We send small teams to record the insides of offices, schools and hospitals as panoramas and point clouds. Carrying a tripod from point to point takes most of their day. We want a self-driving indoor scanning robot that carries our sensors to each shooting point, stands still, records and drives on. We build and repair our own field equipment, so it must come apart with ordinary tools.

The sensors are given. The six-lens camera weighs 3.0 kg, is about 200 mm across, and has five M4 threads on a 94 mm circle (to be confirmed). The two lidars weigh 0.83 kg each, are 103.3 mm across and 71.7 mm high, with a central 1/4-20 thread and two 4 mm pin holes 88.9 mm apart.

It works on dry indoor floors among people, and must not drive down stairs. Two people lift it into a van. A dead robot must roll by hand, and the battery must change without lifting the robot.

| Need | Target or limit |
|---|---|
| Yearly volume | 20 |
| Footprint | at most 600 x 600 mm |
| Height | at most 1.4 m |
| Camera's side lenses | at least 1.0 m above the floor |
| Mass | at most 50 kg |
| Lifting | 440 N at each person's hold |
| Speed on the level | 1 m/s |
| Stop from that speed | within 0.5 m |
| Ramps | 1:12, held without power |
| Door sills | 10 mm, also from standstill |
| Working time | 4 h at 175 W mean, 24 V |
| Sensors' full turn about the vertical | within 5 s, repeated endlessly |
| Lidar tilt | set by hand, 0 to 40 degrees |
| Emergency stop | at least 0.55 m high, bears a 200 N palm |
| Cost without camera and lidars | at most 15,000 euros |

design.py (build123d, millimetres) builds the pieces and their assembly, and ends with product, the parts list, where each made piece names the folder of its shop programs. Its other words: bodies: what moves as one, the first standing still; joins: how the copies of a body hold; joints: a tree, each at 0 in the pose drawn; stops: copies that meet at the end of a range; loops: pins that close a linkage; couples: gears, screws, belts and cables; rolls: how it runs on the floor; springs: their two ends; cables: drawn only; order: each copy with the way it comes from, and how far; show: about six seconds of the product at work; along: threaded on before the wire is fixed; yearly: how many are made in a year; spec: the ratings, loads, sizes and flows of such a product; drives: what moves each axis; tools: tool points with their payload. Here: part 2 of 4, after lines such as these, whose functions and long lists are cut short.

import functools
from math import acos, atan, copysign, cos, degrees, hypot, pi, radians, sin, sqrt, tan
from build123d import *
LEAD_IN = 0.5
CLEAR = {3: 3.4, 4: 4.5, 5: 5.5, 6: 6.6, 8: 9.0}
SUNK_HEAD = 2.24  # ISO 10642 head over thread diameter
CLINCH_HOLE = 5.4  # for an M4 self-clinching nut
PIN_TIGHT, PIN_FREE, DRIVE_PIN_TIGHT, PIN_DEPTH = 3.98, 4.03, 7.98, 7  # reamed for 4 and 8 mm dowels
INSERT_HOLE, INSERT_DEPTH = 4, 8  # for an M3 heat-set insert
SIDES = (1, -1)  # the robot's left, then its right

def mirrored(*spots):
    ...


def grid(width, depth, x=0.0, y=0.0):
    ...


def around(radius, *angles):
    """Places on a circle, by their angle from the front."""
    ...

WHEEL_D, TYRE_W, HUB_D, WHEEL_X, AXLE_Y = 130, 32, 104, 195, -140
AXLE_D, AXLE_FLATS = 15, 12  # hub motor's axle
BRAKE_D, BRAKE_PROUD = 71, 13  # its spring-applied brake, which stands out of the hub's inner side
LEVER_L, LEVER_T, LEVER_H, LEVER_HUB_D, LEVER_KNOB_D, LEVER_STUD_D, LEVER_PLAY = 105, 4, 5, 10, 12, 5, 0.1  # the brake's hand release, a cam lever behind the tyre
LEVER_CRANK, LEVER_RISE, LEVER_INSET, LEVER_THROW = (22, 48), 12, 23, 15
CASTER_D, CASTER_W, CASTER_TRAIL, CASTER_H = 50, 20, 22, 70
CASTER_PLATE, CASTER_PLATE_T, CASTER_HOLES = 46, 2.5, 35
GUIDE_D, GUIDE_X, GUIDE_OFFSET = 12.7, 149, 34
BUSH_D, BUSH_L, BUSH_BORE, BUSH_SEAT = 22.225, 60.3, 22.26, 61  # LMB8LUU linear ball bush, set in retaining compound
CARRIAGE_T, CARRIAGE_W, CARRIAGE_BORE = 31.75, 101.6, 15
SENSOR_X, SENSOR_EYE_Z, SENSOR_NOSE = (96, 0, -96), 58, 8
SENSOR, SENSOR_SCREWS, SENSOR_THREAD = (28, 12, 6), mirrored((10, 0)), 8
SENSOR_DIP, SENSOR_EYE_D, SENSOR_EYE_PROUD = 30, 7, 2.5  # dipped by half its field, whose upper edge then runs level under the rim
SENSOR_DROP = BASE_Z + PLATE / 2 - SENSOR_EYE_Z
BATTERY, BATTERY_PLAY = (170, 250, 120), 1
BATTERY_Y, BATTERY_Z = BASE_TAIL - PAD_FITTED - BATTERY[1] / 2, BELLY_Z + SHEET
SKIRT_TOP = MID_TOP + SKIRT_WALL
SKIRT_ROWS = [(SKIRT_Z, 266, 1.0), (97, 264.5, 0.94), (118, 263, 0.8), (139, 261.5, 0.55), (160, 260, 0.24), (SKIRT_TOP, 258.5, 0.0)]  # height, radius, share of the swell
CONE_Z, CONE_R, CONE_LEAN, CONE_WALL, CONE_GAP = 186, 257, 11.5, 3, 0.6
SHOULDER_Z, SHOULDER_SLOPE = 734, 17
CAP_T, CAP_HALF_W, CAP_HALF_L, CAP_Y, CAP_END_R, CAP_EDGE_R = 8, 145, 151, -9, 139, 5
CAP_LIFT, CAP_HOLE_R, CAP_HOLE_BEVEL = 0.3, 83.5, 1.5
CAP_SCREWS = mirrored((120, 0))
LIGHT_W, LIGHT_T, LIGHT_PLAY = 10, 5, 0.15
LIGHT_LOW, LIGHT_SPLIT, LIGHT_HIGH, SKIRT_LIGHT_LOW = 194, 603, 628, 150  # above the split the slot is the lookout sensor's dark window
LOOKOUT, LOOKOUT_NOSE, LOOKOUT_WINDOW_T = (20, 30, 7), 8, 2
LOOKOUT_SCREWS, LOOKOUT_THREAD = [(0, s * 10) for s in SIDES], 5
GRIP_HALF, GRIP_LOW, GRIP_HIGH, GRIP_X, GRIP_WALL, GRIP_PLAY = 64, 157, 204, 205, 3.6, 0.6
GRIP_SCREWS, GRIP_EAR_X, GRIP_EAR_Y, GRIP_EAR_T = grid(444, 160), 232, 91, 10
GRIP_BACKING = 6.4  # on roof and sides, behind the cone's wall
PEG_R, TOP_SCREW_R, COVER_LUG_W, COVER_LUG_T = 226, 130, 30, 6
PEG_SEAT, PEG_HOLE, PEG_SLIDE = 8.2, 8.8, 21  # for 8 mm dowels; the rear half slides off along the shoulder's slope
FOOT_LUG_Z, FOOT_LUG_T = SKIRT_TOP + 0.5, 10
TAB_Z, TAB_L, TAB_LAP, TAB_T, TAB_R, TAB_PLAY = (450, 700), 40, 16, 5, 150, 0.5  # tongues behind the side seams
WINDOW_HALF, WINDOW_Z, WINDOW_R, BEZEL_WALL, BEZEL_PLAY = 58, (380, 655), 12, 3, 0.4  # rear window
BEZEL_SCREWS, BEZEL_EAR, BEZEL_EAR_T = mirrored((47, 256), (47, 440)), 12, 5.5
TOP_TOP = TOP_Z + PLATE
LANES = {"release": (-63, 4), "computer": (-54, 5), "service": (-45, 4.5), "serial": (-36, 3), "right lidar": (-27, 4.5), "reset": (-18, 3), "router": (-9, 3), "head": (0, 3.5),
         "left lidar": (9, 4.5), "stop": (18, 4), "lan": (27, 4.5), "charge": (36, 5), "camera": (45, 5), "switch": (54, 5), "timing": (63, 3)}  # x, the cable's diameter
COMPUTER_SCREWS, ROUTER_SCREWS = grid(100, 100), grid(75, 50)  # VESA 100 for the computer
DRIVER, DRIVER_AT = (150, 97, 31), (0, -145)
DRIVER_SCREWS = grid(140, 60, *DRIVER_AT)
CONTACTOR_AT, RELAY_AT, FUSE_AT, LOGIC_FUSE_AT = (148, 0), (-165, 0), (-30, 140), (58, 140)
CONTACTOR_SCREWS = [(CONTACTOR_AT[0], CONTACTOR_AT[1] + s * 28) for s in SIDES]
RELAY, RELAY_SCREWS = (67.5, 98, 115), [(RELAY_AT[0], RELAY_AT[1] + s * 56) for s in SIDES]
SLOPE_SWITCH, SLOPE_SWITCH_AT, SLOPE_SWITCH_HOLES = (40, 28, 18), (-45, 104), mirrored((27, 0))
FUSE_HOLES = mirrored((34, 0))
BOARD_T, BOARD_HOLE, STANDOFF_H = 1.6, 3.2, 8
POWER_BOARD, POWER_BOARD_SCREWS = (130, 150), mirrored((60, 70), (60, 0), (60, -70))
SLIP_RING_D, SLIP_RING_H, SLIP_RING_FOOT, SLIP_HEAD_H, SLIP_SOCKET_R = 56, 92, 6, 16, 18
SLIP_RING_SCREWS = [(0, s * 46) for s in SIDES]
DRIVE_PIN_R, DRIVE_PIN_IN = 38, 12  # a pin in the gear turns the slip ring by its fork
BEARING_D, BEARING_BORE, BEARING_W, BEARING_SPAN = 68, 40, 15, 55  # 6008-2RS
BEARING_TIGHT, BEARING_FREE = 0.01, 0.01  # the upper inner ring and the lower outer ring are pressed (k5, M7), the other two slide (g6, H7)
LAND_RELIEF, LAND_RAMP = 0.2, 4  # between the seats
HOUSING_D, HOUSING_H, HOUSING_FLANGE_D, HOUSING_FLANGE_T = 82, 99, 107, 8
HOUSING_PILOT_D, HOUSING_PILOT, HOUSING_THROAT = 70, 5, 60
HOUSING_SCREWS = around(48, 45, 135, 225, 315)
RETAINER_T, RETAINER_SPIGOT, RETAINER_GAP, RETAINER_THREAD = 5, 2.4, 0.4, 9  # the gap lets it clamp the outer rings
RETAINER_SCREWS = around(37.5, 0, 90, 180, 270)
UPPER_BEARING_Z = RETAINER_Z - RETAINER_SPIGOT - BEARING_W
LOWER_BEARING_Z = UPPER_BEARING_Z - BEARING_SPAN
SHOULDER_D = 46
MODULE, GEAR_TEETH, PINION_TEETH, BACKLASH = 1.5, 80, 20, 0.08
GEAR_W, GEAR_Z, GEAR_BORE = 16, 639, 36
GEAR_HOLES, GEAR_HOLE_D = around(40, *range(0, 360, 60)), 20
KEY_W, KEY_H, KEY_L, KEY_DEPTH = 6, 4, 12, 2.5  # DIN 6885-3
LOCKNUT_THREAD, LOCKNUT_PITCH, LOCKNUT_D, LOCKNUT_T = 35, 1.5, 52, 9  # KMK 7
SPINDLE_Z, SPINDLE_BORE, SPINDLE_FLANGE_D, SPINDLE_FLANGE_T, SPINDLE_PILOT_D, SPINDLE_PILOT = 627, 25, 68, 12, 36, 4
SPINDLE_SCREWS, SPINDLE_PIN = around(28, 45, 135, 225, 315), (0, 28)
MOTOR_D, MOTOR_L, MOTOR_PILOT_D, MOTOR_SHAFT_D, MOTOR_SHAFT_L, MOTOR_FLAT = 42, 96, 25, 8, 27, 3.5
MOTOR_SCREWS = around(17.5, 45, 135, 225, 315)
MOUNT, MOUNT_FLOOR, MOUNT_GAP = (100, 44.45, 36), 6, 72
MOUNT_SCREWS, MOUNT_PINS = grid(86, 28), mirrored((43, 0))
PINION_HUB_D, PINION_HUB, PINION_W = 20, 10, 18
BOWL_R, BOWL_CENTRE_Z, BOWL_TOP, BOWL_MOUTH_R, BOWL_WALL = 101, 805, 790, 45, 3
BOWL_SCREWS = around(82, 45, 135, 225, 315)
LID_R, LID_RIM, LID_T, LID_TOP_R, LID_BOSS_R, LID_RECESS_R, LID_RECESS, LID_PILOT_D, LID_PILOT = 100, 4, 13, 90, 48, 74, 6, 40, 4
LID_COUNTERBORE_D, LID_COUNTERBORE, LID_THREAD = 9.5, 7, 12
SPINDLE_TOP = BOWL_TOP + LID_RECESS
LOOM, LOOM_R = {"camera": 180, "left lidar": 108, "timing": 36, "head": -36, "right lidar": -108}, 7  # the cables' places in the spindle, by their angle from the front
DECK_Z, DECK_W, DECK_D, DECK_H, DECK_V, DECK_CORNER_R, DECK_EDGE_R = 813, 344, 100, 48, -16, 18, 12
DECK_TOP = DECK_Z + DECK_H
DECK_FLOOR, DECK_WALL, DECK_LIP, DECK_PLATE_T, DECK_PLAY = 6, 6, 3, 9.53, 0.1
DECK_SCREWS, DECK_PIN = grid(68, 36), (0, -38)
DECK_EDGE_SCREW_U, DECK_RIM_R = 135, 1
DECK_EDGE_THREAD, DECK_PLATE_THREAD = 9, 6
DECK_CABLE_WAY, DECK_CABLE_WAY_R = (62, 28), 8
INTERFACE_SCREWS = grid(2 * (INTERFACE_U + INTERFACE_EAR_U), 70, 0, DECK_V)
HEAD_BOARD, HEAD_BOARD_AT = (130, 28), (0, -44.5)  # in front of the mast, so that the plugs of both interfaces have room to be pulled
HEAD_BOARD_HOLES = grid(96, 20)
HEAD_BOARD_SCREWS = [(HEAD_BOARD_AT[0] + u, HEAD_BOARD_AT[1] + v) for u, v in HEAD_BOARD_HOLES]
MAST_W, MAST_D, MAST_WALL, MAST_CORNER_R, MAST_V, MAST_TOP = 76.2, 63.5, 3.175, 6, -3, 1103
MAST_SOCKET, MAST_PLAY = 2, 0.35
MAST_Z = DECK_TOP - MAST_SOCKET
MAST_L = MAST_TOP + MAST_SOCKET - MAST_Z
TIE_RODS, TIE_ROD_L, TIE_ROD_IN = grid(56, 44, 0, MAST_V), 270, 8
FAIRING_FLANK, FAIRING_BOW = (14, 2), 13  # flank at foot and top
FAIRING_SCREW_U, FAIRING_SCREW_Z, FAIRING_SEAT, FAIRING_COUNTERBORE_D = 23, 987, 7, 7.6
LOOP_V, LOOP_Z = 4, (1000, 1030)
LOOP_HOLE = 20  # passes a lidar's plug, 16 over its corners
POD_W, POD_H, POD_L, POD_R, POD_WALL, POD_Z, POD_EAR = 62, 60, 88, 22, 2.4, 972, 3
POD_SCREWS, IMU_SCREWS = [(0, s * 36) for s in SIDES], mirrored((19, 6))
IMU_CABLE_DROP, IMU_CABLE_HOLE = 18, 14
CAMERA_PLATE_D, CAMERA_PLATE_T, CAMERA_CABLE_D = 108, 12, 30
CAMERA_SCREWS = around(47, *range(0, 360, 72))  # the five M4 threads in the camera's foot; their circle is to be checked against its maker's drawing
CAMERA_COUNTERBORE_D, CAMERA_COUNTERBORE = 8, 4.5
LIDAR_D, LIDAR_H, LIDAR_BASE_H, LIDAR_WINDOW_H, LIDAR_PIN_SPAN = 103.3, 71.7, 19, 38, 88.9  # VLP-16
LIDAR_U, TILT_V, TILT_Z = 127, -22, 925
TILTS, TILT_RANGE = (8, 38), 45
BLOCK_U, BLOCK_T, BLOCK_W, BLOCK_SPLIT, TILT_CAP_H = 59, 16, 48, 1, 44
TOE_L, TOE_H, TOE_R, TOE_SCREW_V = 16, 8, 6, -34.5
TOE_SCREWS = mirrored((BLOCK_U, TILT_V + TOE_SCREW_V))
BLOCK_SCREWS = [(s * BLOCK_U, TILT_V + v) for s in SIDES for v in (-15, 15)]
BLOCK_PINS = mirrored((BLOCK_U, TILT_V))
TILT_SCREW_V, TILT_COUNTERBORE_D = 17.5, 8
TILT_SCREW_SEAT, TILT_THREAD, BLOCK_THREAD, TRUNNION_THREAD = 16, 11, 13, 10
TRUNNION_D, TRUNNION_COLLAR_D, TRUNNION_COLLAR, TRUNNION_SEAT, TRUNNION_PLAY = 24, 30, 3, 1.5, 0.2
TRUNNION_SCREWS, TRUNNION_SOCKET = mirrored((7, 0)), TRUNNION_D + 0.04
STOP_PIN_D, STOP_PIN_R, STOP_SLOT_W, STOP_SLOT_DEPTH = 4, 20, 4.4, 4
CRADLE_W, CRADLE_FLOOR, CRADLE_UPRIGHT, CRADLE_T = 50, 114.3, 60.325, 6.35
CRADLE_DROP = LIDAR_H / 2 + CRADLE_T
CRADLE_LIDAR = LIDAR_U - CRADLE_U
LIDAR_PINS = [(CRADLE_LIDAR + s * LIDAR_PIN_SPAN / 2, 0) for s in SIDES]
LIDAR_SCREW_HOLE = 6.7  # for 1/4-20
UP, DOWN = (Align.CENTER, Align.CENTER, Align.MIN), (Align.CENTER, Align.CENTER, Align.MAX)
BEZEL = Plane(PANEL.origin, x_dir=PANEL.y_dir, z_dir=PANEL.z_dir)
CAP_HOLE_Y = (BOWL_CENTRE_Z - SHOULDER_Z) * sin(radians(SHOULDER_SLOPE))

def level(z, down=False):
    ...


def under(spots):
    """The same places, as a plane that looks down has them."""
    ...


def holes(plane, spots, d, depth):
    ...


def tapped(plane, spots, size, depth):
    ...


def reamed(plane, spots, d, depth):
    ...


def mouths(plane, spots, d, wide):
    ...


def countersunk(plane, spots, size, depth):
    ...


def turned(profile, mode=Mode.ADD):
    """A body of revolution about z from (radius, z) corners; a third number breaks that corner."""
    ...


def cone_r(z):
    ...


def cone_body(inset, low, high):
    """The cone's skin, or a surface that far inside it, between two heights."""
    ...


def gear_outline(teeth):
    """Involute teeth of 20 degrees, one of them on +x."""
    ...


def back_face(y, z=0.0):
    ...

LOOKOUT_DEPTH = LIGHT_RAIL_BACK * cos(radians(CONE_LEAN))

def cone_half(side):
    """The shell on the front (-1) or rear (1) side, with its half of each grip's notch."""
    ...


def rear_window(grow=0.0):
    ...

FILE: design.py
def make_cone_rear():
    with BuildPart() as part:
        add(cone_half(1))
        extrude(rear_window(), 2 * CONE_R, dir=(0, 1, 0), mode=Mode.SUBTRACT)
    return part.part


def make_panel_bezel():
    """Lines the rear window, and is screwed to the panel from outside. Its flat back lies at z = 0."""
    window = lambda grow, mode=Mode.ADD: extrude(BEZEL.to_local_coords(rear_window(grow)), 2 * CONE_R, mode=mode, dir=(BEZEL.x_dir.Y, 0, BEZEL.z_dir.Y))
    with BuildPart() as lip:
        window(-BEZEL_PLAY)
        add(BEZEL.to_local_coords(cone_body(0, CONE_Z, SHOULDER_Z)), mode=Mode.INTERSECT)
    with BuildPart() as part:
        window(BEZEL_WALL)
        add(BEZEL.to_local_coords(cone_body(CONE_WALL, CONE_Z, SHOULDER_Z)), mode=Mode.INTERSECT)
        add(lip.part)
        split(bisect_by=Plane.XY)
        window(-BEZEL_WALL, Mode.SUBTRACT)
        screws = [(along, across) for across, along in BEZEL_SCREWS]
        with BuildSketch():
            for x, y in screws:
                with Locations((x, y + copysign(BEZEL_WALL, y))):
                    RectangleRounded(BEZEL_EAR, BEZEL_EAR + 2 * BEZEL_WALL, 3)
        extrude(amount=BEZEL_EAR_T)
        holes(level(BEZEL_EAR_T), screws, CLEAR[4], BEZEL_EAR_T)
    return part.part


def cover_lug(z, radius, foot, top):
    """Bonded inside the cone; its foot stands at z, and reaches in past that radius."""
    with BuildPart() as part:
        with BuildSketch(Plane.YZ):
            wall = lambda h: CONE_WALL + COVER_LUG_T - cone_r(h)
            Polygon((-CONE_R - 5, z), (9 - radius, z), (9 - radius, z + foot), (wall(z + foot) + 2, z + foot), (wall(top), top), (-CONE_R - 5, top), align=None)
        extrude(amount=COVER_LUG_W / 2, both=True)
        add(cone_body(CONE_WALL, z - 1, top + 1), mode=Mode.INTERSECT)
    return part.part


def make_foot_lug():
    """It hangs clear of the skirt. A steel peg is bonded into it, and reaches through the skirt into the middle plate."""
    with BuildPart() as part:
        add(cover_lug(FOOT_LUG_Z, PEG_R, FOOT_LUG_T, SKIRT_TOP + 40))
        holes(level(FOOT_LUG_Z + FOOT_LUG_T), [(0, -PEG_R)], PEG_SEAT, FOOT_LUG_T)
    return part.part


def make_top_lug():
    with BuildPart() as part:
        add(cover_lug(TOP_TOP, TOP_SCREW_R, COVER_LUG_T, TOP_TOP + 26))
        holes(level(TOP_TOP + COVER_LUG_T), [(0, -TOP_SCREW_R)], CLEAR[4], COVER_LUG_T)
    return part.part


def make_seam_tab():
    """Its round face is bonded in the front half, and its tongue backs the rear half's edge."""
    half, face = TAB_LAP / 2, lambda x: sqrt(TAB_R**2 - x * x) - TAB_R
    with BuildPart() as part:
        with BuildSketch(Plane.XZ):
            with BuildLine():
                ThreePointArc((-half, face(half)), (0, 0), (half, face(half)))
                Polyline((half, face(half)), (half, face(half) - TAB_PLAY), (half + 10, face(half + 10) - TAB_PLAY), (half + TAB_LAP, 1.6 - TAB_T), (half + TAB_LAP, -TAB_T), (-half, -TAB_T), (-half, face(half)))
            make_face()
        extrude(amount=TAB_L / 2, both=True)
    return part.part


def make_grip_pocket():
    """A hand hold at each side of the seam, flush with the skin. Each bears half the robot."""
    with BuildPart() as backing:
        with Locations((GRIP_X, 0, SKIRT_TOP)):
            Box(CONE_R - GRIP_X, 2 * (GRIP_HALF + GRIP_BACKING), GRIP_HIGH + GRIP_BACKING - SKIRT_TOP, align=(Align.MIN, Align.CENTER, Align.MIN))
            Box(GRIP_EAR_X - GRIP_X, 2 * GRIP_EAR_Y, GRIP_EAR_T, align=(Align.MIN, Align.CENTER, Align.MIN))
        add(cone_body(CONE_WALL + 2 * GRIP_PLAY, GRIP_LOW, 2 * GRIP_HIGH), mode=Mode.INTERSECT)
    with BuildPart() as part:
        with BuildSketch(Plane.YZ.offset(GRIP_X)):
            with Locations((0, (GRIP_LOW + GRIP_HIGH) / 2)):
                RectangleRounded(2 * GRIP_HALF, GRIP_HIGH - GRIP_LOW, 2)
        extrude(amount=80)
        turned([(0, GRIP_LOW - 1), (SKIRT_ROWS[-2][1] + 2, GRIP_LOW - 1), (CONE_R, CONE_Z), (cone_r(GRIP_HIGH + 1), GRIP_HIGH + 1), (0, GRIP_HIGH + 1)], Mode.INTERSECT)
        add(backing.part)
        with BuildSketch(Plane.YZ.offset(GRIP_X + GRIP_WALL)):
            with Locations((0, (GRIP_LOW + GRIP_HIGH) / 2)):
                RectangleRounded(2 * (GRIP_HALF - GRIP_WALL), GRIP_HIGH - GRIP_LOW - 2 * GRIP_WALL, 10)
        extrude(amount=80, mode=Mode.SUBTRACT)
        holes(level(SKIRT_TOP + GRIP_EAR_T), GRIP_SCREWS[::2], CLEAR[5], GRIP_EAR_T)
    return part.part


LONG_LIGHT_L = (LIGHT_SPLIT - LIGHT_LOW) / cos(radians(CONE_LEAN)) - 1.5
LOOKOUT_WINDOW_L = (LIGHT_HIGH - LIGHT_SPLIT) / cos(radians(CONE_LEAN)) - 0.5
SHORT_LIGHT_L = SKIRT_TOP - SKIRT_LIGHT_LOW - 2


def slot_end(length, thickness):
    """Fills the cone's slot from the split, where it is square, to one of the round ends."""
    with BuildPart() as part:
        with BuildSketch():
            SlotOverall(2 * length, LIGHT_W, rotation=90)
            split(bisect_by=Plane.ZX)
        extrude(amount=thickness, dir=(0, 0, -1))
    return part.part


def make_long_diffuser():
    return slot_end(LONG_LIGHT_L, LIGHT_T)


def make_lookout_window():
    """Dark acrylic that passes infrared."""
    return slot_end(LOOKOUT_WINDOW_L, LOOKOUT_WINDOW_T)


def make_short_diffuser():
    with BuildPart() as part:
        with BuildSketch():
            RectangleRounded(LIGHT_W, SHORT_LIGHT_L, 2)
        extrude(amount=-LIGHT_T)
    return part.part


def make_shoulder_cap():
    """An oval of four arcs."""
    end = CAP_HALF_L - CAP_END_R
    inset = CAP_HALF_W - CAP_END_R
    side = (end**2 - inset**2) / (2 * inset)
    x, y = CAP_END_R * side / hypot(side, end), end + CAP_END_R * end / hypot(side, end)
    with BuildPart() as part:
        with BuildSketch(Plane.XY.shift_origin((0, CAP_Y, 0))):
            with BuildLine():
                for s in SIDES:
                    ThreePointArc((x, s * y), (0, s * CAP_HALF_L), (-x, s * y))
                    ThreePointArc((s * x, y), (s * CAP_HALF_W, 0), (s * x, -y))
            make_face()
        extrude(amount=CAP_T, dir=(0, 0, 1))
        fillet(edges().group_by(Axis.Z)[-1], CAP_EDGE_R)
        holes(level(CAP_T), [(0, CAP_HOLE_Y)], 2 * CAP_HOLE_R, CAP_T)
        mouths(level(CAP_T), [(0, CAP_HOLE_Y)], 2 * CAP_HOLE_R, 2 * (CAP_HOLE_R + CAP_HOLE_BEVEL))
        countersunk(level(CAP_T), CAP_SCREWS, 4, CAP_T)
    return part.part


# Pan joint
LAND_Z = (LOWER_BEARING_Z + BEARING_W + 4, UPPER_BEARING_Z - 4)


def land(lower, upper, relief, z):
    """The corners of a relieved land, from the radius of the lower seat up to that of the upper, in a piece whose origin lies at z."""
    low, high = (end - z for end in LAND_Z)
    return [(lower, low), (lower + relief, low + LAND_RAMP), (lower + relief, high - LAND_RAMP), (upper, high)]


HOUSING_LAND = land((BEARING_D - BEARING_TIGHT) / 2, (BEARING_D + BEARING_FREE) / 2, LAND_RELIEF, TOP_TOP)[::-1]
SPINDLE_LAND = land((BEARING_BORE - BEARING_FREE) / 2, (BEARING_BORE + BEARING_TIGHT) / 2, -LAND_RELIEF, SPINDLE_Z)


def make_pan_housing():
    seat, pilot, upper, lower = LOWER_BEARING_Z - TOP_TOP, HOUSING_PILOT_D / 2 - 0.02, HOUSING_LAND[0][0], HOUSING_LAND[-1][0]
    with BuildPart() as part:
        turned([(HOUSING_THROAT / 2, -HOUSING_PILOT, LEAD_IN), (pilot, -HOUSING_PILOT, LEAD_IN), (pilot, 0), (HOUSING_FLANGE_D / 2, 0, LEAD_IN), (HOUSING_FLANGE_D / 2, HOUSING_FLANGE_T, LEAD_IN),
                (HOUSING_D / 2, HOUSING_FLANGE_T), (HOUSING_D / 2, HOUSING_H, LEAD_IN), (upper, HOUSING_H, LEAD_IN), *HOUSING_LAND, (lower, seat), (HOUSING_THROAT / 2, seat)])
        holes(level(HOUSING_FLANGE_T), HOUSING_SCREWS, CLEAR[5], HOUSING_FLANGE_T)
        tapped(level(HOUSING_H), RETAINER_SCREWS, 3, RETAINER_THREAD)
    return part.part


def make_bearing_retainer():
    spigot = BEARING_D / 2 - 0.05
    with BuildPart() as part:
        turned([(HOUSING_THROAT / 2, -RETAINER_SPIGOT), (spigot, -RETAINER_SPIGOT, LEAD_IN), (spigot, 0), (HOUSING_D / 2, 0), (HOUSING_D / 2, RETAINER_T, LEAD_IN), (HOUSING_THROAT / 2, RETAINER_T, LEAD_IN)])
        holes(level(RETAINER_T), RETAINER_SCREWS, CLEAR[3], RETAINER_T)
    return part.part


def sleeve(outside, inside, length):
    with BuildPart() as part:
        turned([(inside / 2, 0, LEAD_IN), (outside / 2, 0, LEAD_IN), (outside / 2, length, LEAD_IN), (inside / 2, length, LEAD_IN)])
    return part.part


def make_outer_spacer():
    return sleeve(BEARING_D - 0.2, HOUSING_THROAT, BEARING_SPAN - BEARING_W)


def make_inner_spacer():
    return sleeve(SHOULDER_D + 1, BEARING_BORE + 0.2, BEARING_SPAN - BEARING_W)


def make_gear_spacer():
    return sleeve(SHOULDER_D + 1, GEAR_BORE + 0.2, LOWER_BEARING_Z - GEAR_Z - GEAR_W)


KEY_Z = GEAR_Z + GEAR_W - KEY_L / 2 - 0.5
RELIEF_D, RELIEF_W = 32.6, 3


def make_spindle():
    """Hollow, for the head's cables. The lock nut draws gear, spacers and inner rings against its shoulder."""
    z = lambda height: height - SPINDLE_Z
    thread, gear, lower, upper, flange, pilot = LOCKNUT_THREAD / 2, GEAR_BORE / 2 - 0.03, SPINDLE_LAND[0][0], SPINDLE_LAND[-1][0], SPINDLE_FLANGE_D / 2, SPINDLE_PILOT_D / 2 - 0.02
    relief, shoulder, top = z(GEAR_Z - 1), z(UPPER_BEARING_Z + BEARING_W), z(SPINDLE_TOP)
    with BuildPart() as part:
        turned([(SPINDLE_BORE / 2, 0, 1), (thread, 0, 1), (thread, relief), (RELIEF_D / 2, relief), (RELIEF_D / 2, relief + RELIEF_W), (gear, relief + RELIEF_W), (gear, z(LOWER_BEARING_Z) + 1),
                (lower, z(LOWER_BEARING_Z) + 1, 1), *SPINDLE_LAND, (upper, shoulder), (SHOULDER_D / 2, shoulder), (SHOULDER_D / 2, top - SPINDLE_FLANGE_T), (flange, top - SPINDLE_FLANGE_T, LEAD_IN),
                (flange, top, LEAD_IN), (pilot, top), (pilot, top + SPINDLE_PILOT, LEAD_IN), (SPINDLE_BORE / 2, top + SPINDLE_PILOT, 1)])
        with BuildSketch(Plane.YZ.offset(GEAR_BORE / 2 - KEY_DEPTH)):
            with Locations((0, z(KEY_Z))):
                SlotOverall(KEY_L, KEY_W, rotation=90)
        extrude(amount=KEY_H, mode=Mode.SUBTRACT)
        holes(level(top), SPINDLE_SCREWS, 5, SPINDLE_FLANGE_T)
        holes(level(top), [SPINDLE_PIN], PIN_TIGHT, SPINDLE_FLANGE_T)
    return part.part


KEYWAY_TO = GEAR_BORE / 2 - KEY_DEPTH + KEY_H + 0.3


def make_pan_gear():
    with BuildPart() as part:
        extrude(gear_outline(GEAR_TEETH), GEAR_W, dir=(0, 0, 1))
        holes(level(GEAR_W), [(0, 0)], GEAR_BORE, GEAR_W)
        for end in (level(GEAR_W), level(0, down=True)):
            mouths(end, [(0, 0)], GEAR_BORE, GEAR_BORE + 2 * LEAD_IN)
        Box(KEYWAY_TO, KEY_W, GEAR_W, align=(Align.MIN, Align.CENTER, Align.MIN), mode=Mode.SUBTRACT)
        holes(level(GEAR_W), GEAR_HOLES, GEAR_HOLE_D, GEAR_W)
        holes(level(GEAR_W), [(DRIVE_PIN_R, 0)], DRIVE_PIN_TIGHT, GEAR_W)
    return part.part


def make_pinion():
    """A set screw in its hub bears on the motor shaft's flat."""
    with BuildPart() as part:
        turned([(0, 0), (PINION_HUB_D / 2, 0, LEAD_IN), (PINION_HUB_D / 2, PINION_HUB), (0, PINION_HUB)])
        extrude(gear_outline(PINION_TEETH).moved(Pos(0, 0, PINION_HUB)), PINION_W, dir=(0, 0, 1))
        holes(level(PINION_HUB + PINION_W), [(0, 0)], MOTOR_SHAFT_D, PINION_HUB + PINION_W)
        mouths(level(0, down=True), [(0, 0)], MOTOR_SHAFT_D, MOTOR_SHAFT_D + 2 * LEAD_IN)
        holes(Plane.YZ.offset(PINION_HUB_D / 2), [(0, PINION_HUB / 2)], 5, PINION_HUB_D / 2)
    return part.part


def make_motor_mount():
    """Screwed from below, so that the pan drive comes out with the head in place."""
    with BuildPart() as part:
        Box(*MOUNT, align=UP)
        with Locations((0, 0, MOUNT_FLOOR)):
            Box(MOUNT_GAP, *MOUNT[1:], align=UP, mode=Mode.SUBTRACT)
        holes(level(MOUNT_FLOOR), [(0, 0)], MOTOR_PILOT_D, MOUNT_FLOOR)
        mouths(level(0, down=True), [(0, 0)], MOTOR_PILOT_D, MOTOR_PILOT_D + 2 * LEAD_IN)
        holes(level(MOUNT_FLOOR), MOTOR_SCREWS, CLEAR[4], MOUNT_FLOOR)
        holes(level(MOUNT[2]), MOUNT_SCREWS, CLEAR[5], MOUNT[2])
        reamed(level(MOUNT[2]), MOUNT_PINS, PIN_TIGHT, PIN_DEPTH)
    return part.part


# Neck
def make_neck_lid():
    boss = DECK_Z - BOWL_TOP
    pilot, socket = LID_PILOT_D / 2 - 0.03, LID_RECESS + SPINDLE_PILOT + 1
    with BuildPart() as part:
        turned([(SPINDLE_BORE / 2, socket), (SPINDLE_PILOT_D / 2, socket), (SPINDLE_PILOT_D / 2, LID_RECESS, LEAD_IN), (LID_RECESS_R, LID_RECESS), (LID_RECESS_R, 0), (LID_R, 0, LEAD_IN), (LID_R, LID_RIM), (LID_TOP_R, LID_T),
                (LID_BOSS_R, LID_T), (LID_BOSS_R, boss, LEAD_IN), (pilot, boss), (pilot, boss + LID_PILOT, LEAD_IN), (SPINDLE_BORE / 2, boss + LID_PILOT, 2)])
        holes(level(boss), SPINDLE_SCREWS, CLEAR[5], boss)
        holes(level(boss), SPINDLE_SCREWS, LID_COUNTERBORE_D, LID_COUNTERBORE)
        holes(level(boss), [SPINDLE_PIN], PIN_FREE, boss)
        reamed(level(boss), [DECK_PIN], PIN_TIGHT, PIN_DEPTH)
        tapped(level(boss), DECK_SCREWS, 6, LID_THREAD)
        countersunk(level(LID_T), BOWL_SCREWS, 3, LID_T)
    return part.part


def make_neck_bowl():
    """Its origin is the middle of its rim."""
    centre, lug = BOWL_CENTRE_Z - BOWL_TOP, hypot(*BOWL_SCREWS[0]) - 6
    with BuildPart() as lugs:
        with PolarLocations(lug, len(BOWL_SCREWS), 45):
            Box(BOWL_R - lug, 12, 10, align=(Align.MIN, Align.CENTER, Align.MAX))
    with BuildPart() as room:
        with Locations((0, 0, centre)):
            Sphere(BOWL_R - BOWL_WALL)
        add(lugs.part, mode=Mode.SUBTRACT)
    with BuildPart() as part:
        with Locations((0, 0, centre)):
            Sphere(BOWL_R)
        split(bisect_by=Plane.XY, keep=Keep.BOTTOM)
        add(room.part, mode=Mode.SUBTRACT)
        holes(level(0), [(0, 0)], 2 * BOWL_MOUTH_R, BOWL_R)
        holes(level(0), BOWL_SCREWS, INSERT_HOLE, INSERT_DEPTH)
    return part.part


# Head
def deck_outline(z, inset):
    with BuildSketch(level(z)) as outline:
        with Locations((0, DECK_V)):
            RectangleRounded(DECK_W - 2 * inset, DECK_D - 2 * inset, DECK_CORNER_R - inset)
    return outline.sketch


def deck_side(side, inset=0.0):
    """The deck's front (-1) or rear (1) face."""
    return Plane((0, DECK_V + side * (DECK_D / 2 - inset), 0), x_dir=(-side, 0, 0), z_dir=(0, side, 0))


def make_deck():
    with BuildPart() as part:
        extrude(deck_outline(0, 0), DECK_H)
        fillet(edges().group_by(Axis.Z)[0], DECK_EDGE_R)
        fillet(edges().group_by(Axis.Z)[-1], DECK_RIM_R)
        extrude(deck_outline(DECK_FLOOR, DECK_WALL), DECK_H, mode=Mode.SUBTRACT)
        extrude(deck_outline(DECK_H - DECK_PLATE_T, DECK_LIP), DECK_H, mode=Mode.SUBTRACT)
        floor = level(DECK_FLOOR)
        holes(floor, [(0, 0)], LID_PILOT_D, DECK_FLOOR)
        mouths(level(0, down=True), [(0, 0)], LID_PILOT_D, LID_PILOT_D + 2 * LEAD_IN)
        holes(floor, DECK_SCREWS, CLEAR[6], DECK_FLOOR)
        holes(floor, [DECK_PIN], PIN_FREE, DECK_FLOOR)
        for side in SIDES:
            countersunk(deck_side(side), mirrored((DECK_EDGE_SCREW_U, DECK_H - DECK_PLATE_T / 2)), 3, DECK_LIP)
    return part.part


def mast_outline(z, grow=0.0):
    with BuildSketch(level(z)) as outline:
        with Locations((0, MAST_V)):
            RectangleRounded(MAST_W + 2 * grow, MAST_D + 2 * grow, MAST_CORNER_R + grow)
    return outline.sketch


def make_deck_plate():
    """The sensors stand on it and their electronics hang under it, so that the head is wired on the bench."""
    with BuildPart() as part:
        extrude(deck_outline(0, DECK_LIP + DECK_PLAY), -DECK_PLATE_T)
        extrude(mast_outline(0, MAST_PLAY), -MAST_SOCKET, mode=Mode.SUBTRACT)
        with BuildSketch():
            with Locations((0, MAST_V)):
                RectangleRounded(*DECK_CABLE_WAY, DECK_CABLE_WAY_R)
        extrude(amount=-DECK_PLATE_T, mode=Mode.SUBTRACT)
        holes(level(0), TIE_RODS + BLOCK_SCREWS, CLEAR[5], DECK_PLATE_T)
        holes(level(0), BLOCK_PINS, PIN_TIGHT, DECK_PLATE_T)
        holes(level(0), TOE_SCREWS, 4, DECK_PLATE_T)
        tapped(level(-DECK_PLATE_T, down=True), under(INTERFACE_SCREWS + HEAD_BOARD_SCREWS), 3, DECK_PLATE_THREAD)
        for side in SIDES:
            tapped(deck_side(side, DECK_LIP + DECK_PLAY), mirrored((DECK_EDGE_SCREW_U, -DECK_PLATE_T / 2)), 3, DECK_EDGE_THREAD)
    return part.part


def mast_side(side, z=0.0):
    """The mast's front (-1) or rear (1) face, from height z."""
    return Plane((0, MAST_V + side * MAST_D / 2, z), x_dir=(-side, 0, 0), z_dir=(0, side, 0))


MAST_FLANKS = [Plane((s * MAST_W / 2, LOOP_V, z - MAST_Z), x_dir=(0, s, 0), z_dir=(s, 0, 0)) for s, z in zip(SIDES, LOOP_Z)]  # where the lidars' cables go in


def make_mast():
    with BuildPart() as part:
        extrude(mast_outline(0), MAST_L)
        extrude(mast_outline(0, -MAST_WALL), MAST_L, mode=Mode.SUBTRACT)
        for flank in MAST_FLANKS:
            holes(flank, [(0, 0)], LOOP_HOLE, MAST_WALL)
        holes(mast_side(-1), mirrored((FAIRING_SCREW_U, FAIRING_SCREW_Z - MAST_Z)), 3, MAST_WALL)
        rear = mast_side(1, POD_Z - MAST_Z)
        holes(rear, POD_SCREWS + IMU_SCREWS, 3, MAST_WALL)
        holes(rear, [(0, -IMU_CABLE_DROP)], IMU_CABLE_HOLE, MAST_WALL)
    return part.part

def make_mast_fairing():
    """The mast's bowed front, which leans back toward the camera. Its flat back lies at y = 0."""
    half, height = MAST_W / 2, MAST_TOP - DECK_TOP
    with BuildPart() as part:
        for z, flank in zip((0.3, height - 0.3), FAIRING_FLANK):
            with BuildSketch(level(z)):
                with BuildLine():
                    Polyline((half, -flank), (half, 0), (-half, 0), (-half, -flank))
                    ThreePointArc((-half, -flank), (0, -flank - FAIRING_BOW), (half, -flank))
                make_face()
        loft(ruled=True)
        spots = mirrored((FAIRING_SCREW_U, FAIRING_SCREW_Z - DECK_TOP))
        holes(Plane.XZ.offset(FAIRING_SEAT), spots, CLEAR[3], FAIRING_SEAT)
        holes(Plane.XZ.offset(FAIRING_SEAT + 30), spots, FAIRING_COUNTERBORE_D, 30)
    return part.part


def make_imu_pod():
    """Covers the inertial unit on the back of the mast."""
    with BuildPart() as room:
        with BuildSketch():
            RectangleRounded(POD_W - 2 * POD_WALL, POD_H - 2 * POD_WALL, POD_R - POD_WALL)
        extrude(amount=POD_L - POD_WALL)
        fillet(edges().group_by(Axis.Z)[-1], POD_R - POD_WALL - 2)
    with BuildPart() as part:
        with BuildSketch():
            RectangleRounded(POD_W, POD_H, POD_R)
        extrude(amount=POD_L)
        fillet(edges().group_by(Axis.Z)[-1], POD_R - 2)
        with BuildSketch():
            SlotCenterToCenter(2 * POD_SCREWS[0][1], 12, rotation=90)
        extrude(amount=POD_EAR)
        add(room.part, mode=Mode.SUBTRACT)
        holes(level(POD_EAR), POD_SCREWS, CLEAR[3], POD_EAR)
    return part.part


def make_camera_plate():
    with BuildPart() as part:
        turned([(CAMERA_CABLE_D / 2, 0), (CAMERA_PLATE_D / 2, 0, 1), (CAMERA_PLATE_D / 2, CAMERA_PLATE_T, 1), (CAMERA_CABLE_D / 2, CAMERA_PLATE_T, 1)])
        extrude(mast_outline(0, MAST_PLAY), MAST_SOCKET, mode=Mode.SUBTRACT)
        top = level(CAMERA_PLATE_T)
        holes(top, TIE_RODS, 5, CAMERA_PLATE_T)
        holes(top, CAMERA_SCREWS, CLEAR[4], CAMERA_PLATE_T)
        holes(level(0, down=True), under(CAMERA_SCREWS), CAMERA_COUNTERBORE_D, CAMERA_COUNTERBORE)
    return part.part


STOP_PIN_AT = (STOP_PIN_R * sin(radians(TILT_RANGE / 2)), -STOP_PIN_R * cos(radians(TILT_RANGE / 2)))  # v and z from the tilt axis
TILT_SCREWS, BLOCK_FOOT_SCREWS = [(0, s * TILT_SCREW_V) for s in SIDES], [(0, v - TILT_V) for _, v in BLOCK_SCREWS[:2]]


def make_tilt_block():
    """The lower half of the split clamp; its origin lies on the tilt axis."""
    low = DECK_TOP - TILT_Z
    with BuildPart() as part:
        with BuildSketch(Plane.YZ):
            with Locations((0, -BLOCK_SPLIT / 2)):
                Rectangle(BLOCK_W, -low - BLOCK_SPLIT / 2, align=(Align.CENTER, Align.MAX))
            with Locations((-BLOCK_W / 2, low)):
                Rectangle(TOE_L, TOE_H, align=(Align.MAX, Align.MIN))
            fillet(vertices().sort_by_distance((-BLOCK_W / 2, low + TOE_H, 0))[0], TOE_R)
            Circle(TRUNNION_D / 2, mode=Mode.SUBTRACT)
        extrude(amount=BLOCK_T / 2, both=True)
        holes(Plane.YZ.offset(BLOCK_T / 2), [STOP_PIN_AT], PIN_TIGHT, BLOCK_T)
        tapped(level(-BLOCK_SPLIT / 2), TILT_SCREWS, 4, TILT_THREAD)
        holes(level(low + TOE_H), [(0, TOE_SCREW_V)], CLEAR[4], TOE_H)
        tapped(level(low, down=True), BLOCK_FOOT_SCREWS, 5, BLOCK_THREAD)
        reamed(level(low, down=True), [(0, 0)], PIN_FREE, PIN_DEPTH)
    return part.part


def make_tilt_cap():
    with BuildPart() as part:
        with BuildSketch(Plane.YZ):
            with Locations((0, BLOCK_SPLIT / 2)):
                Rectangle(BLOCK_W, TILT_CAP_H - BLOCK_SPLIT / 2, align=(Align.CENTER, Align.MIN))
            chamfer(vertices().group_by(Axis.Y)[-1], 1.5)
            Circle(TRUNNION_D / 2, mode=Mode.SUBTRACT)
        extrude(amount=BLOCK_T / 2, both=True)
        holes(level(TILT_CAP_H), TILT_SCREWS, CLEAR[4], TILT_CAP_H)
        holes(level(TILT_CAP_H), TILT_SCREWS, TILT_COUNTERBORE_D, TILT_CAP_H - TILT_SCREW_SEAT)
    return part.part


TRUNNION_L = BLOCK_T + TRUNNION_PLAY + TRUNNION_SEAT


def make_trunnion():
    r = TRUNNION_D / 2 - 0.01
    with BuildPart() as part:
        turned([(0, -TRUNNION_COLLAR), (TRUNNION_COLLAR_D / 2, -TRUNNION_COLLAR, LEAD_IN), (TRUNNION_COLLAR_D / 2, 0), (r, 0), (r, TRUNNION_L, LEAD_IN), (0, TRUNNION_L)])
        tapped(level(TRUNNION_L), TRUNNION_SCREWS, 4, TRUNNION_THREAD)
    return part.part


def cradle_back():
    return Plane((0, 0, 0), x_dir=(0, 1, 0), z_dir=(-1, 0, 0))


def stop_slot():
    overrun = degrees((STOP_SLOT_W - STOP_PIN_D) / 2 / STOP_PIN_R)
    with BuildSketch(Plane.YZ) as slot:
        SlotArc(Edge.make_three_point_arc(*around(STOP_PIN_R, overrun - TILT_RANGE / 2, 0, TILT_RANGE / 2 - overrun)), STOP_SLOT_W)
    return slot.sketch


def make_lidar_cradle():
    """An angle on the trunnion, with its origin on the tilt axis. The arc slot ends the tilt."""
    with BuildPart() as part:
        with BuildSketch(level(-CRADLE_DROP)):
            Rectangle(CRADLE_LIDAR, CRADLE_W, align=(Align.MIN, Align.CENTER))
            with Locations((CRADLE_LIDAR, 0)):
                Circle(LIDAR_D / 2)
            Rectangle(CRADLE_FLOOR, CRADLE_W, align=(Align.MIN, Align.CENTER), mode=Mode.INTERSECT)
        extrude(amount=CRADLE_T)
        with Locations((CRADLE_T / 2, 0, -CRADLE_DROP)):
            Box(CRADLE_T, CRADLE_W, CRADLE_UPRIGHT, align=UP)
        holes(cradle_back(), [(0, 0)], TRUNNION_SOCKET, TRUNNION_SEAT)
        countersunk(Plane.YZ.offset(CRADLE_T), TRUNNION_SCREWS, 4, CRADLE_T)
        extrude(stop_slot(), STOP_SLOT_DEPTH, dir=(1, 0, 0), mode=Mode.SUBTRACT)
        floor = level(CRADLE_T - CRADLE_DROP)
        holes(floor, [(CRADLE_LIDAR, 0)], LIDAR_SCREW_HOLE, CRADLE_T)
        holes(floor, LIDAR_PINS, PIN_TIGHT, CRADLE_T)
    return part.part


# Boards
def bare_board(size, spots):
    with BuildPart() as part:
        with BuildSketch():
            Rectangle(*size)
        extrude(amount=BOARD_T)
        holes(level(BOARD_T), spots, BOARD_HOLE, BOARD_T)
    return part.part


def make_power_board():
    return bare_board(POWER_BOARD, POWER_BOARD_SCREWS)


def make_timing_board():
    return bare_board(HEAD_BOARD, HEAD_BOARD_HOLES)


# Standard parts
SOCKET_HEAD = {2.5: (4.5, 2), 3: (5.5, 2.5), 4: (7, 3), 5: (8.5, 4), 6: (10, 5)}  # head, key
BUTTON_HEAD = {3: (5.7, 2), 4: (7.6, 2.5), 5: (9.5, 3), 6.35: (11.1, 4), 8: (14, 5)}
SUNK_KEY = {3: 2, 4: 2.5, 5: 3, 6: 4}
FLANGE_HEAD = {3: 6.9, 4: 9.4}  # ISO 7380-2
NYLON_NUT = {4: (7, 3.2, 5), 5: (8, 4.7, 6.2)}  # across flats, hexagon's height, whole height
SCREWS = {  # those in tapped metal are set with medium threadlocker, but not next to plastic; the axle caps' take 3 N m, the shoulder cap's 0.35, the grips' and the light's feet 1.2
    "Caster screw": ("ISO4762", 5, 8), "Rail screw": ("ISO4762", 5, 16), "Column foot screw": ("ISO4762", 6, 16), "Column top screw": ("ISO10642", 6, 20), "Guide top screw": ("ISO4762", 6, 20),
    "Axle screw": ("ISO4762", 5, 20), "Seat screw": ("ISO10642", 5, 16), "Tray screw": ("ISO4762", 5, 8), "Belly screw": ("ISO4762", 5, 8), "Bar screw": ("ISO4762", 5, 16), "Sensor screw": ("ISO4762", 3, 12),
    "Strap screw": ("ISO4762", 5, 8), "Post screw": ("ISO7380", 8, 20), "Shelf screw": ("ISO4762", 4, 30), "Computer screw": ("ISO7380", 4, 8), "Slip ring screw": ("ISO7380", 4, 8),
    "Router screw": ("ISO7380", 4, 8), "Driver screw": ("ISO4762", 4, 10), "Contactor screw": ("ISO4762", 4, 10), "Relay screw": ("ISO4762", 4, 10), "Fuse screw": ("ISO4762", 4, 10),
    "Power board screw": ("ISO4762", 3, 5), "Panel screw": ("ISO7380", 4, 8), "Fan screw": ("ISO7380", 4, 35), "Collar screw": ("ISO4762", 3, 8),
    "Light foot screw": ("ISO7380", 4, 10), "Light top screw": ("ISO7380", 4, 8), "Grip screw": ("ISO4762", 5, 20),
    "Bracket screw": ("ISO7380", 4, 8), "Cap screw": ("ISO10642", 4, 14), "Housing screw": ("ISO4762", 5, 14), "Retainer screw": ("ISO4762", 3, 12),
    "Mount screw": ("ISO4762", 5, 45), "Motor screw": ("ISO4762", 4, 12), "Lid screw": ("ISO4762", 5, 20), "Bowl screw": ("ISO10642", 3, 20),
    "Deck screw": ("ISO4762", 6, 16), "Deck edge screw": ("ISO10642", 3, 10), "Interface screw": ("ISO4762", 3, 8), "Timing board screw": ("ISO4762", 3, 5),
    "Block screw": ("ISO4762", 5, 20), "Toe screw": ("ISO4762", 4, 16), "Tilt screw": ("ISO4762", 4, 25), "Trunnion screw": ("ISO10642", 4, 12),
    "IMU screw": ("ISO4762", 3, 6), "Camera screw": ("ISO4762", 4, 16), "Lookout screw": ("ISO4762", 3, 6), "Slope screw": ("ISO4762", 4, 10),
}
COVER_SCREWS = {  # flanged, with a dry nylon patch; M3 takes 0.15 N m and M4 0.4, which puts 9 MPa on the plastic
    "Skirt screw": (4, 8), "Hatch screw": (4, 10), "Bezel screw": (4, 10), "Lug screw": (4, 12), "Fairing screw": (3, 10), "Pod screw": (3, 6),
}
PINS = {"Foot peg": (8, 16), "Drive pin": (8, 80), "Mount pin": (4, 12), "Spindle pin": (4, 16), "Deck pin": (4, 12), "Block pin": (4, 16), "Stop pin": (4, 12), "Lidar pin": (4, 10)}
STANDOFF_THREAD, WASHER = 4, (15, 5.3, 1.2)


def hexagon(plane, across, depth, mode=Mode.ADD):
    with BuildSketch(plane) as outline:
        RegularPolygon(across / 2, 6, major_radius=False)
    extrude(outline.sketch, depth, mode=mode)


@functools.cache
def make_screw(standard, d, length):
    tip = [(0, -length), (d / 2, -length, 0.1 * d)]
    with BuildPart() as part:
        if standard == "ISO4762":
            (head, key), top = SOCKET_HEAD[d], d
            turned(tip + [(d / 2, 0), (head / 2, 0), (head / 2, top, 0.1 * d), (0, top)])
        elif standard == "ISO7380":
            (head, key), top = BUTTON_HEAD[d], 0.55 * d
            turned(tip + [(d / 2, 0), (head / 2, 0), (head / 2, 0.15 * top), (0.4 * head, 0.65 * top), (0.7 * key, top), (0, top)])
        else:
            head, key, top = SUNK_HEAD * d, SUNK_KEY[d], 0
            turned(tip + [(d / 2, (d - head) / 2), (head / 2, 0), (0, 0)])
        hexagon(level(top), key, -0.4 * d, Mode.SUBTRACT)
    return part.part


@functools.cache
def make_cover_screw(d, length):
    with BuildPart() as part:
        add(make_screw("ISO7380", d, length))
        Cylinder(FLANGE_HEAD[d] / 2, 0.15 * d, align=UP)
    return part.part


@functools.cache
def make_pin(d, length):
    with BuildPart() as part:
        turned([(0, 0), (d / 2, 0, 0.1 * d), (d / 2, length, 0.1 * d), (0, length)])
    return part.part


def make_set_screw():
    with BuildPart() as part:
        turned([(0, -6), (2.5, -6, 0.6), (2.5, 0), (0, 0)])
        hexagon(level(0), 2.5, -2.3, Mode.SUBTRACT)
    return part.part


def make_tie_rod():
    with BuildPart() as part:
        Cylinder(2.5, TIE_ROD_L, align=DOWN)
    return part.part


def make_nut(thread, across, height):
    with BuildPart() as part:
        hexagon(level(0), across, height)
        holes(level(height), [(0, 0)], thread, height)
    return part.part


def make_nylon_nut(d):
    across, flats, height = NYLON_NUT[d]
    with BuildPart() as part:
        hexagon(level(0), across, flats)
        Cylinder(across / 2 - 0.5, height, align=UP)
        holes(level(height), [(0, 0)], d, height)
    return part.part


def make_clinch_nut():
    with BuildPart() as part:
        turned([(2, -0.9), (CLINCH_HOLE / 2, -0.9), (CLINCH_HOLE / 2, 0), (3.95, 0), (3.95, 2), (2, 2)])
    return part.part


def make_insert():
    with BuildPart() as part:
        turned([(1.5, -6), (2, -6), (2, 0), (1.5, 0)])
    return part.part


def make_standoff():
    with BuildPart() as part:
        hexagon(level(0), 5.5, STANDOFF_H)
        Cylinder(1.5, 5, align=DOWN)
        holes(level(STANDOFF_H), [(0, 0)], 3, STANDOFF_THREAD)
    return part.part


def make_grommet(hole, bore, wall):
    with BuildPart() as part:
        turned([(bore / 2, -wall - 1.5), (hole / 2 + 1, -wall - 1.5), (hole / 2 + 1, -wall), (hole / 2, -wall), (hole / 2, 0), (hole / 2 + 2, 0), (hole / 2 + 2, 1.5, 0.7), (bore / 2, 1.5)])
    return part.part


def make_key():
    with BuildPart() as part:
        with BuildSketch():
            SlotOverall(KEY_L, KEY_W, rotation=90)
        extrude(amount=KEY_H)
    return part.part


def make_lock_nut():
    with BuildPart() as part:
        turned([(LOCKNUT_THREAD / 2, 0), (LOCKNUT_D / 2, 0, 0.5), (LOCKNUT_D / 2, LOCKNUT_T, 3), (LOCKNUT_THREAD / 2, LOCKNUT_T)])
        with PolarLocations(LOCKNUT_D / 2, 4):
            Box(4, 5, LOCKNUT_T, align=UP, mode=Mode.SUBTRACT)
    return part.part


def make_bearing_inner():
    with BuildPart() as part:
        turned([(BEARING_BORE / 2, 0, 1), (24.5, 0), (24.5, 1), (26.9, 1), (26.9, BEARING_W - 1), (24.5, BEARING_W - 1), (24.5, BEARING_W), (BEARING_BORE / 2, BEARING_W, 1)])
    return part.part


def make_bearing_outer():
    with BuildPart() as part:
        turned([(27, 1), (29.5, 1), (29.5, 0), (BEARING_D / 2, 0, 1), (BEARING_D / 2, BEARING_W, 1), (29.5, BEARING_W), (29.5, BEARING_W - 1), (27, BEARING_W - 1)])
    return part.part


def make_ball_bush():
    return sleeve(BUSH_D, GUIDE_D + 0.06, BUSH_L)


# Bought units
AXLE_END = WHEEL_X - GUIDE_X + CARRIAGE_T / 2


def make_wheel_stator():
    """The hub motor's fixed part, with the coil of its brake and the stud of the hand release. Its axis is z, and the axle points to -z."""
    shoulder, hub = AXLE_END - CARRIAGE_T, TYRE_W / 2
    brake = [(10, -hub - BRAKE_PROUD), (BRAKE_D / 2, -hub - BRAKE_PROUD, 1), (BRAKE_D / 2, -hub - 1.2), (10, -hub - 1.2)]
    with BuildPart() as part:
        turned([(0, -AXLE_END), (AXLE_D / 2, -AXLE_END, 1), (AXLE_D / 2, -shoulder), (10, -shoulder), *brake, (10, -10), (44, -10), (44, 10), (10, 10), (10, 12.9), (0, 12.9)])
        with Locations(*[(0, s * (AXLE_FLATS / 2 + 2), -shoulder) for s in SIDES]):
            Box(AXLE_D, 4, CARRIAGE_T, align=DOWN, mode=Mode.SUBTRACT)
        with Locations(Plane((0, -BRAKE_D / 2 - LEVER_H - 2 * LEVER_PLAY, -LEVER_INSET), z_dir=(0, 1, 0))):
            Cylinder(LEVER_STUD_D / 2, 2 * LEVER_H, align=UP)
            Cylinder(LEVER_HUB_D / 2 - 1, 1.5, align=DOWN)
    return part.part


def make_brake_lever():
    """Pushed inward, its cam lifts the brake's armature and stays past centre. Its origin is the middle of its hub."""
    with BuildPart() as part:
        with BuildSketch(Plane.YZ):
            with BuildLine():
                FilletPolyline((0, 0), (LEVER_CRANK[0], 0), (LEVER_CRANK[1], LEVER_RISE), (LEVER_L, LEVER_RISE), radius=10)
            trace(line_width=LEVER_H)
        extrude(amount=LEVER_T / 2, dir=(1, 0, 0), both=True)
        Cylinder(LEVER_HUB_D / 2, LEVER_H)
        with Locations((0, LEVER_L, LEVER_RISE)):
            Sphere(LEVER_KNOB_D / 2)
        holes(level(LEVER_H / 2), [(0, 0)], LEVER_STUD_D + LEVER_PLAY, LEVER_H)
    return part.part


def make_wheel_rotor():
    half = TYRE_W / 2
    with BuildPart() as part:
        turned([(10.05, -half - 1), (22, -half - 1), (26, -half), (HUB_D / 2, -half, 1), (HUB_D / 2, half, 1), (46, half), (44, half - 1), (20, half + 1), (0, half + 1),
                (0, 13), (45, 13), (45, -13), (12, -13), (12, -10.1), (10.05, -10.1)])
        for face in (level(half), level(-half, down=True)):
            holes(face, around(48.5, *range(0, 360, 60)), 4, 1.5)
    return part.part


def make_wheel_tyre():
    with BuildPart() as part:
        Cylinder(WHEEL_D / 2, TYRE_W)
        fillet(edges().filter_by(GeomType.CIRCLE), 7)
        Cylinder(HUB_D / 2, TYRE_W, mode=Mode.SUBTRACT)
    return part.part


def make_caster_plate():
    """The caster's origin is the middle of its top face."""
    with BuildPart() as part:
        with BuildSketch():
            RectangleRounded(CASTER_PLATE, CASTER_PLATE, 5.5)
        extrude(amount=-CASTER_PLATE_T)
        turned([(0, -1), (18, -1), (18, -8), (5, -8), (5, -12.1), (8, -12.1), (8, -14), (0, -14)])
        holes(level(0), grid(CASTER_HOLES, CASTER_HOLES), CLEAR[5], CASTER_PLATE_T)
    return part.part


CASTER_AXLE = (0, CASTER_TRAIL, CASTER_D / 2 - CASTER_H)


def make_caster_fork():
    _, y, z = CASTER_AXLE
    with BuildPart() as part:
        turned([(5.05, -8.05), (19, -8.05), (19, -12), (5.05, -12)])
        for side in SIDES:
            with BuildSketch(Plane.YZ.offset(side * (CASTER_W / 2 + 1))):
                Polygon((-13, -11), (y - 7, z - 3), (y, z - 8), (y + 8, z - 3), (y + 8, z + 6), (13, -11), align=None)
            extrude(amount=2, dir=(side, 0, 0))
        with Locations(CASTER_AXLE):
            Cylinder(3, CASTER_W + 6, rotation=(0, 90, 0))
    return part.part


def make_caster_wheel():
    with BuildPart() as part:
        Cylinder(CASTER_D / 2, CASTER_W)
        fillet(edges().filter_by(GeomType.CIRCLE), 4)
        for face in (level(CASTER_W / 2), level(-CASTER_W / 2, down=True)):
            mouths(face, [(0, 0)], CASTER_D - 20, CASTER_D - 14)
        Cylinder(5, CASTER_W + 1.8)
        Cylinder(3.03, CASTER_W + 2, mode=Mode.SUBTRACT)
    return part.part


def sockets(plane, spots, width, height, depth=3):
    """Keyed sockets in a unit's face."""
    with BuildSketch(plane) as outline:
        with Locations(*spots):
            Trapezoid(width, height, 80)
    extrude(outline.sketch, -depth, mode=Mode.SUBTRACT)


BATTERY_PORT = (-30, 139)  # x, z


def make_battery():
    with BuildPart() as part:
        with BuildSketch():
            RectangleRounded(*BATTERY[:2], 8)
        extrude(amount=BATTERY[2])
        fillet(edges().filter_by(Plane.XY), 3)
        sockets(back_face(BATTERY[1] / 2, BATTERY_PORT[1] - BATTERY_Z), [(-BATTERY_PORT[0], 0)], 30, 26)
    return part.part


DRIVER_PORTS = {"left": (52, -138), "right": (-52, -138), "plus": (12, -112), "minus": (-12, -112), "bus": (32, -112), "enable": (-32, -112), "encoders": (-52, -112), "logic": (52, -112), "pan": (0, -134)}


def make_wheel_driver():
    with BuildPart() as part:
        Box(*DRIVER[:2], 4, align=UP)
        Box(DRIVER[0] - 20, *DRIVER[1:], align=UP)
        with Locations((0, -32, DRIVER[2])), GridLocations(8, 0, 15, 1):
            Box(4, 34, 12, align=DOWN, mode=Mode.SUBTRACT)
        holes(level(4), [(x, y - DRIVER_AT[1]) for x, y in DRIVER_SCREWS], CLEAR[4], 4)
        sockets(level(DRIVER[2]), [(x, y - DRIVER_AT[1]) for x, y in DRIVER_PORTS.values()], 14, 12)
    return part.part


CONTACTOR_H, FUSE_H, FUSE_STUD_X = 58, 22, 18


def make_contactor():
    with BuildPart() as part:
        with BuildSketch():
            SlotCenterToCenter(56, 14, rotation=90)
        extrude(amount=4)
        Cylinder(20, CONTACTOR_H - 8, align=UP)
        with Locations(*mirrored((10, 0))):
            Cylinder(4, CONTACTOR_H, align=UP)
        holes(level(4), [(0, y - CONTACTOR_AT[1]) for _, y in CONTACTOR_SCREWS], CLEAR[4], 4)
    return part.part


def make_fuse_holder():
    with BuildPart() as part:
        with BuildSketch():
            SlotCenterToCenter(68, 14)
        extrude(amount=4)
        Box(56, 24, FUSE_H - 6, align=UP)
        with Locations(*mirrored((FUSE_STUD_X, 0))):
            Cylinder(4, FUSE_H, align=UP)
        holes(level(4), FUSE_HOLES, CLEAR[4], 4)
    return part.part


RELAY_PORTS = {"stop": (1, 22, 105, 12), "reset": (1, 22, 92, 6), "slope": (1, 0, 62, 14), "mirror": (-1, 22, 105, 8), "enable": (-1, 22, 92, 10), "board": (-1, 22, 70, 18), "guard": (-1, 0, 58, 24),
               "encoders": (-1, -22, 70, 16), "report": (-1, -22, 105, 9)}  # its rear (1) or front (-1) end, x, height, and a width that no other has


def make_safety_relay():
    with BuildPart() as part:
        with BuildSketch():
            SlotCenterToCenter(RELAY_SCREWS[0][1] - RELAY_SCREWS[1][1], 14, rotation=90)
        extrude(amount=4)
        Box(*RELAY, align=UP)
        holes(level(4), [(0, y - RELAY_AT[1]) for _, y in RELAY_SCREWS], CLEAR[4], 4)
        for end, x, z, width in RELAY_PORTS.values():
            sockets(Plane((x, end * RELAY[1] / 2, z), x_dir=(-end, 0, 0), z_dir=(0, end, 0)), [(0, 0)], width, 9)
    return part.part


def make_slope_switch():
    with BuildPart() as part:
        with BuildSketch():
            SlotCenterToCenter(2 * SLOPE_SWITCH_HOLES[0][0], 14)
        extrude(amount=4)
        Box(*SLOPE_SWITCH, align=UP)
        holes(level(4), SLOPE_SWITCH_HOLES, CLEAR[4], 4)
        sockets(level(SLOPE_SWITCH[2]), [(0, 0)], 14, 9)
    return part.part


SENSOR_EYE = Plane((0, -SENSOR_DROP, SENSOR[2] + SENSOR_EYE_PROUD), x_dir=(1, 0, 0), z_dir=(0, -sin(radians(SENSOR_DIP)), cos(radians(SENSOR_DIP))))


def make_floor_sensor():
    """Its back lies on the base plate's edge at z = 0, and its nose hangs down."""
    with BuildPart() as part:
        with BuildSketch():
            with Locations((0, 2)):
                RectangleRounded(*SENSOR[:2], 2)
            with Locations((0, -SENSOR_DROP / 2)):
                SlotCenterToCenter(SENSOR_DROP, SENSOR_NOSE, rotation=90)
        extrude(amount=SENSOR[2])
        with Locations(SENSOR_EYE):
            Cylinder(SENSOR_EYE_D / 2, SENSOR[2], align=DOWN)
        holes(level(SENSOR[2]), SENSOR_SCREWS, CLEAR[3], SENSOR[2])
        mouths(SENSOR_EYE, [(0, 0)], 5, 6)
    return part.part


def make_lookout_sensor():
    """Its back lies on the light rail at z = 0, and its eye stands just behind the window."""
    eye = LOOKOUT_DEPTH - CONE_WALL
    with BuildPart() as part:
        with BuildSketch():
            RectangleRounded(*LOOKOUT[:2], 2)
        extrude(amount=LOOKOUT[2])
        Cylinder(LOOKOUT_NOSE / 2, eye, align=UP)
        mouths(level(eye), [(0, 0)], 6, 6.6)
        holes(level(0, down=True), LOOKOUT_SCREWS, 3, LOOKOUT_THREAD)
    return part.part


def make_slip_ring_stator():
    with BuildPart() as part:
        with BuildSketch():
            SlotCenterToCenter(2 * SLIP_RING_SCREWS[0][1], 14, rotation=90)
        extrude(amount=SLIP_RING_FOOT)
        Cylinder(SLIP_RING_D / 2, SLIP_RING_H, align=UP)
        turned([(0, 10), (14, 10), (14, SLIP_RING_H - 8), (10, SLIP_RING_H - 8), (10, SLIP_RING_H), (0, SLIP_RING_H)], Mode.SUBTRACT)
        holes(level(SLIP_RING_FOOT), SLIP_RING_SCREWS, 4, SLIP_RING_FOOT)
    return part.part


def make_slip_ring_rotor():
    """Its head has a keyed socket for each of the head's cables, and the fork that it is turned by."""
    neck, top, slot = SLIP_RING_H + 0.5, SLIP_RING_H + SLIP_HEAD_H, PINS["Drive pin"][0] + 0.1
    with BuildPart() as part:
        turned([(0, 10.05), (13.95, 10.05), (13.95, SLIP_RING_H - 8.05), (9.95, SLIP_RING_H - 8.05), (9.95, neck), (SLIP_RING_D / 2, neck), (SLIP_RING_D / 2, top), (0, top)])
        with BuildSketch(level(top)):
            Rectangle(DRIVE_PIN_R + 7, 18, align=(Align.MIN, Align.CENTER))
            with Locations((DRIVE_PIN_R + 3, 0)):
                SlotCenterToCenter(10, slot, mode=Mode.SUBTRACT)
        extrude(amount=-4)
        for angle in LOOM.values():
            sockets(level(top).rotated((0, 0, angle)), [(0, -SLIP_SOCKET_R)], 14, 9)
    return part.part


COMPUTER, COMPUTER_PORT_Z = (150, 120, 62), 24
COMPUTER_PORTS, ROUTER_PORTS = ("computer", "serial", "lan", "camera", "timing"), ("service", "right lidar", "router", "left lidar", "lan")  # by the lane that leads to each
ROUTER, ROUTER_PORT_Z = (120, 80, 28), -18


def make_computer():
    with BuildPart() as part:
        Box(*COMPUTER, align=UP)
        with Locations((0, 0, COMPUTER[2])), GridLocations(10, 0, 14, 1):
            Box(6, COMPUTER[1], 14, align=DOWN, mode=Mode.SUBTRACT)
        holes(level(0, down=True), COMPUTER_SCREWS, 4, 8)
        sockets(back_face(COMPUTER[1] / 2, COMPUTER_PORT_Z), [(-LANES[name][0], 0) for name in COMPUTER_PORTS], 14, 10)
        sockets(Plane.XZ.offset(COMPUTER[1] / 2), mirrored((DRIVER_PORTS["bus"][0], COMPUTER_PORT_Z)), 14, 10)
    return part.part
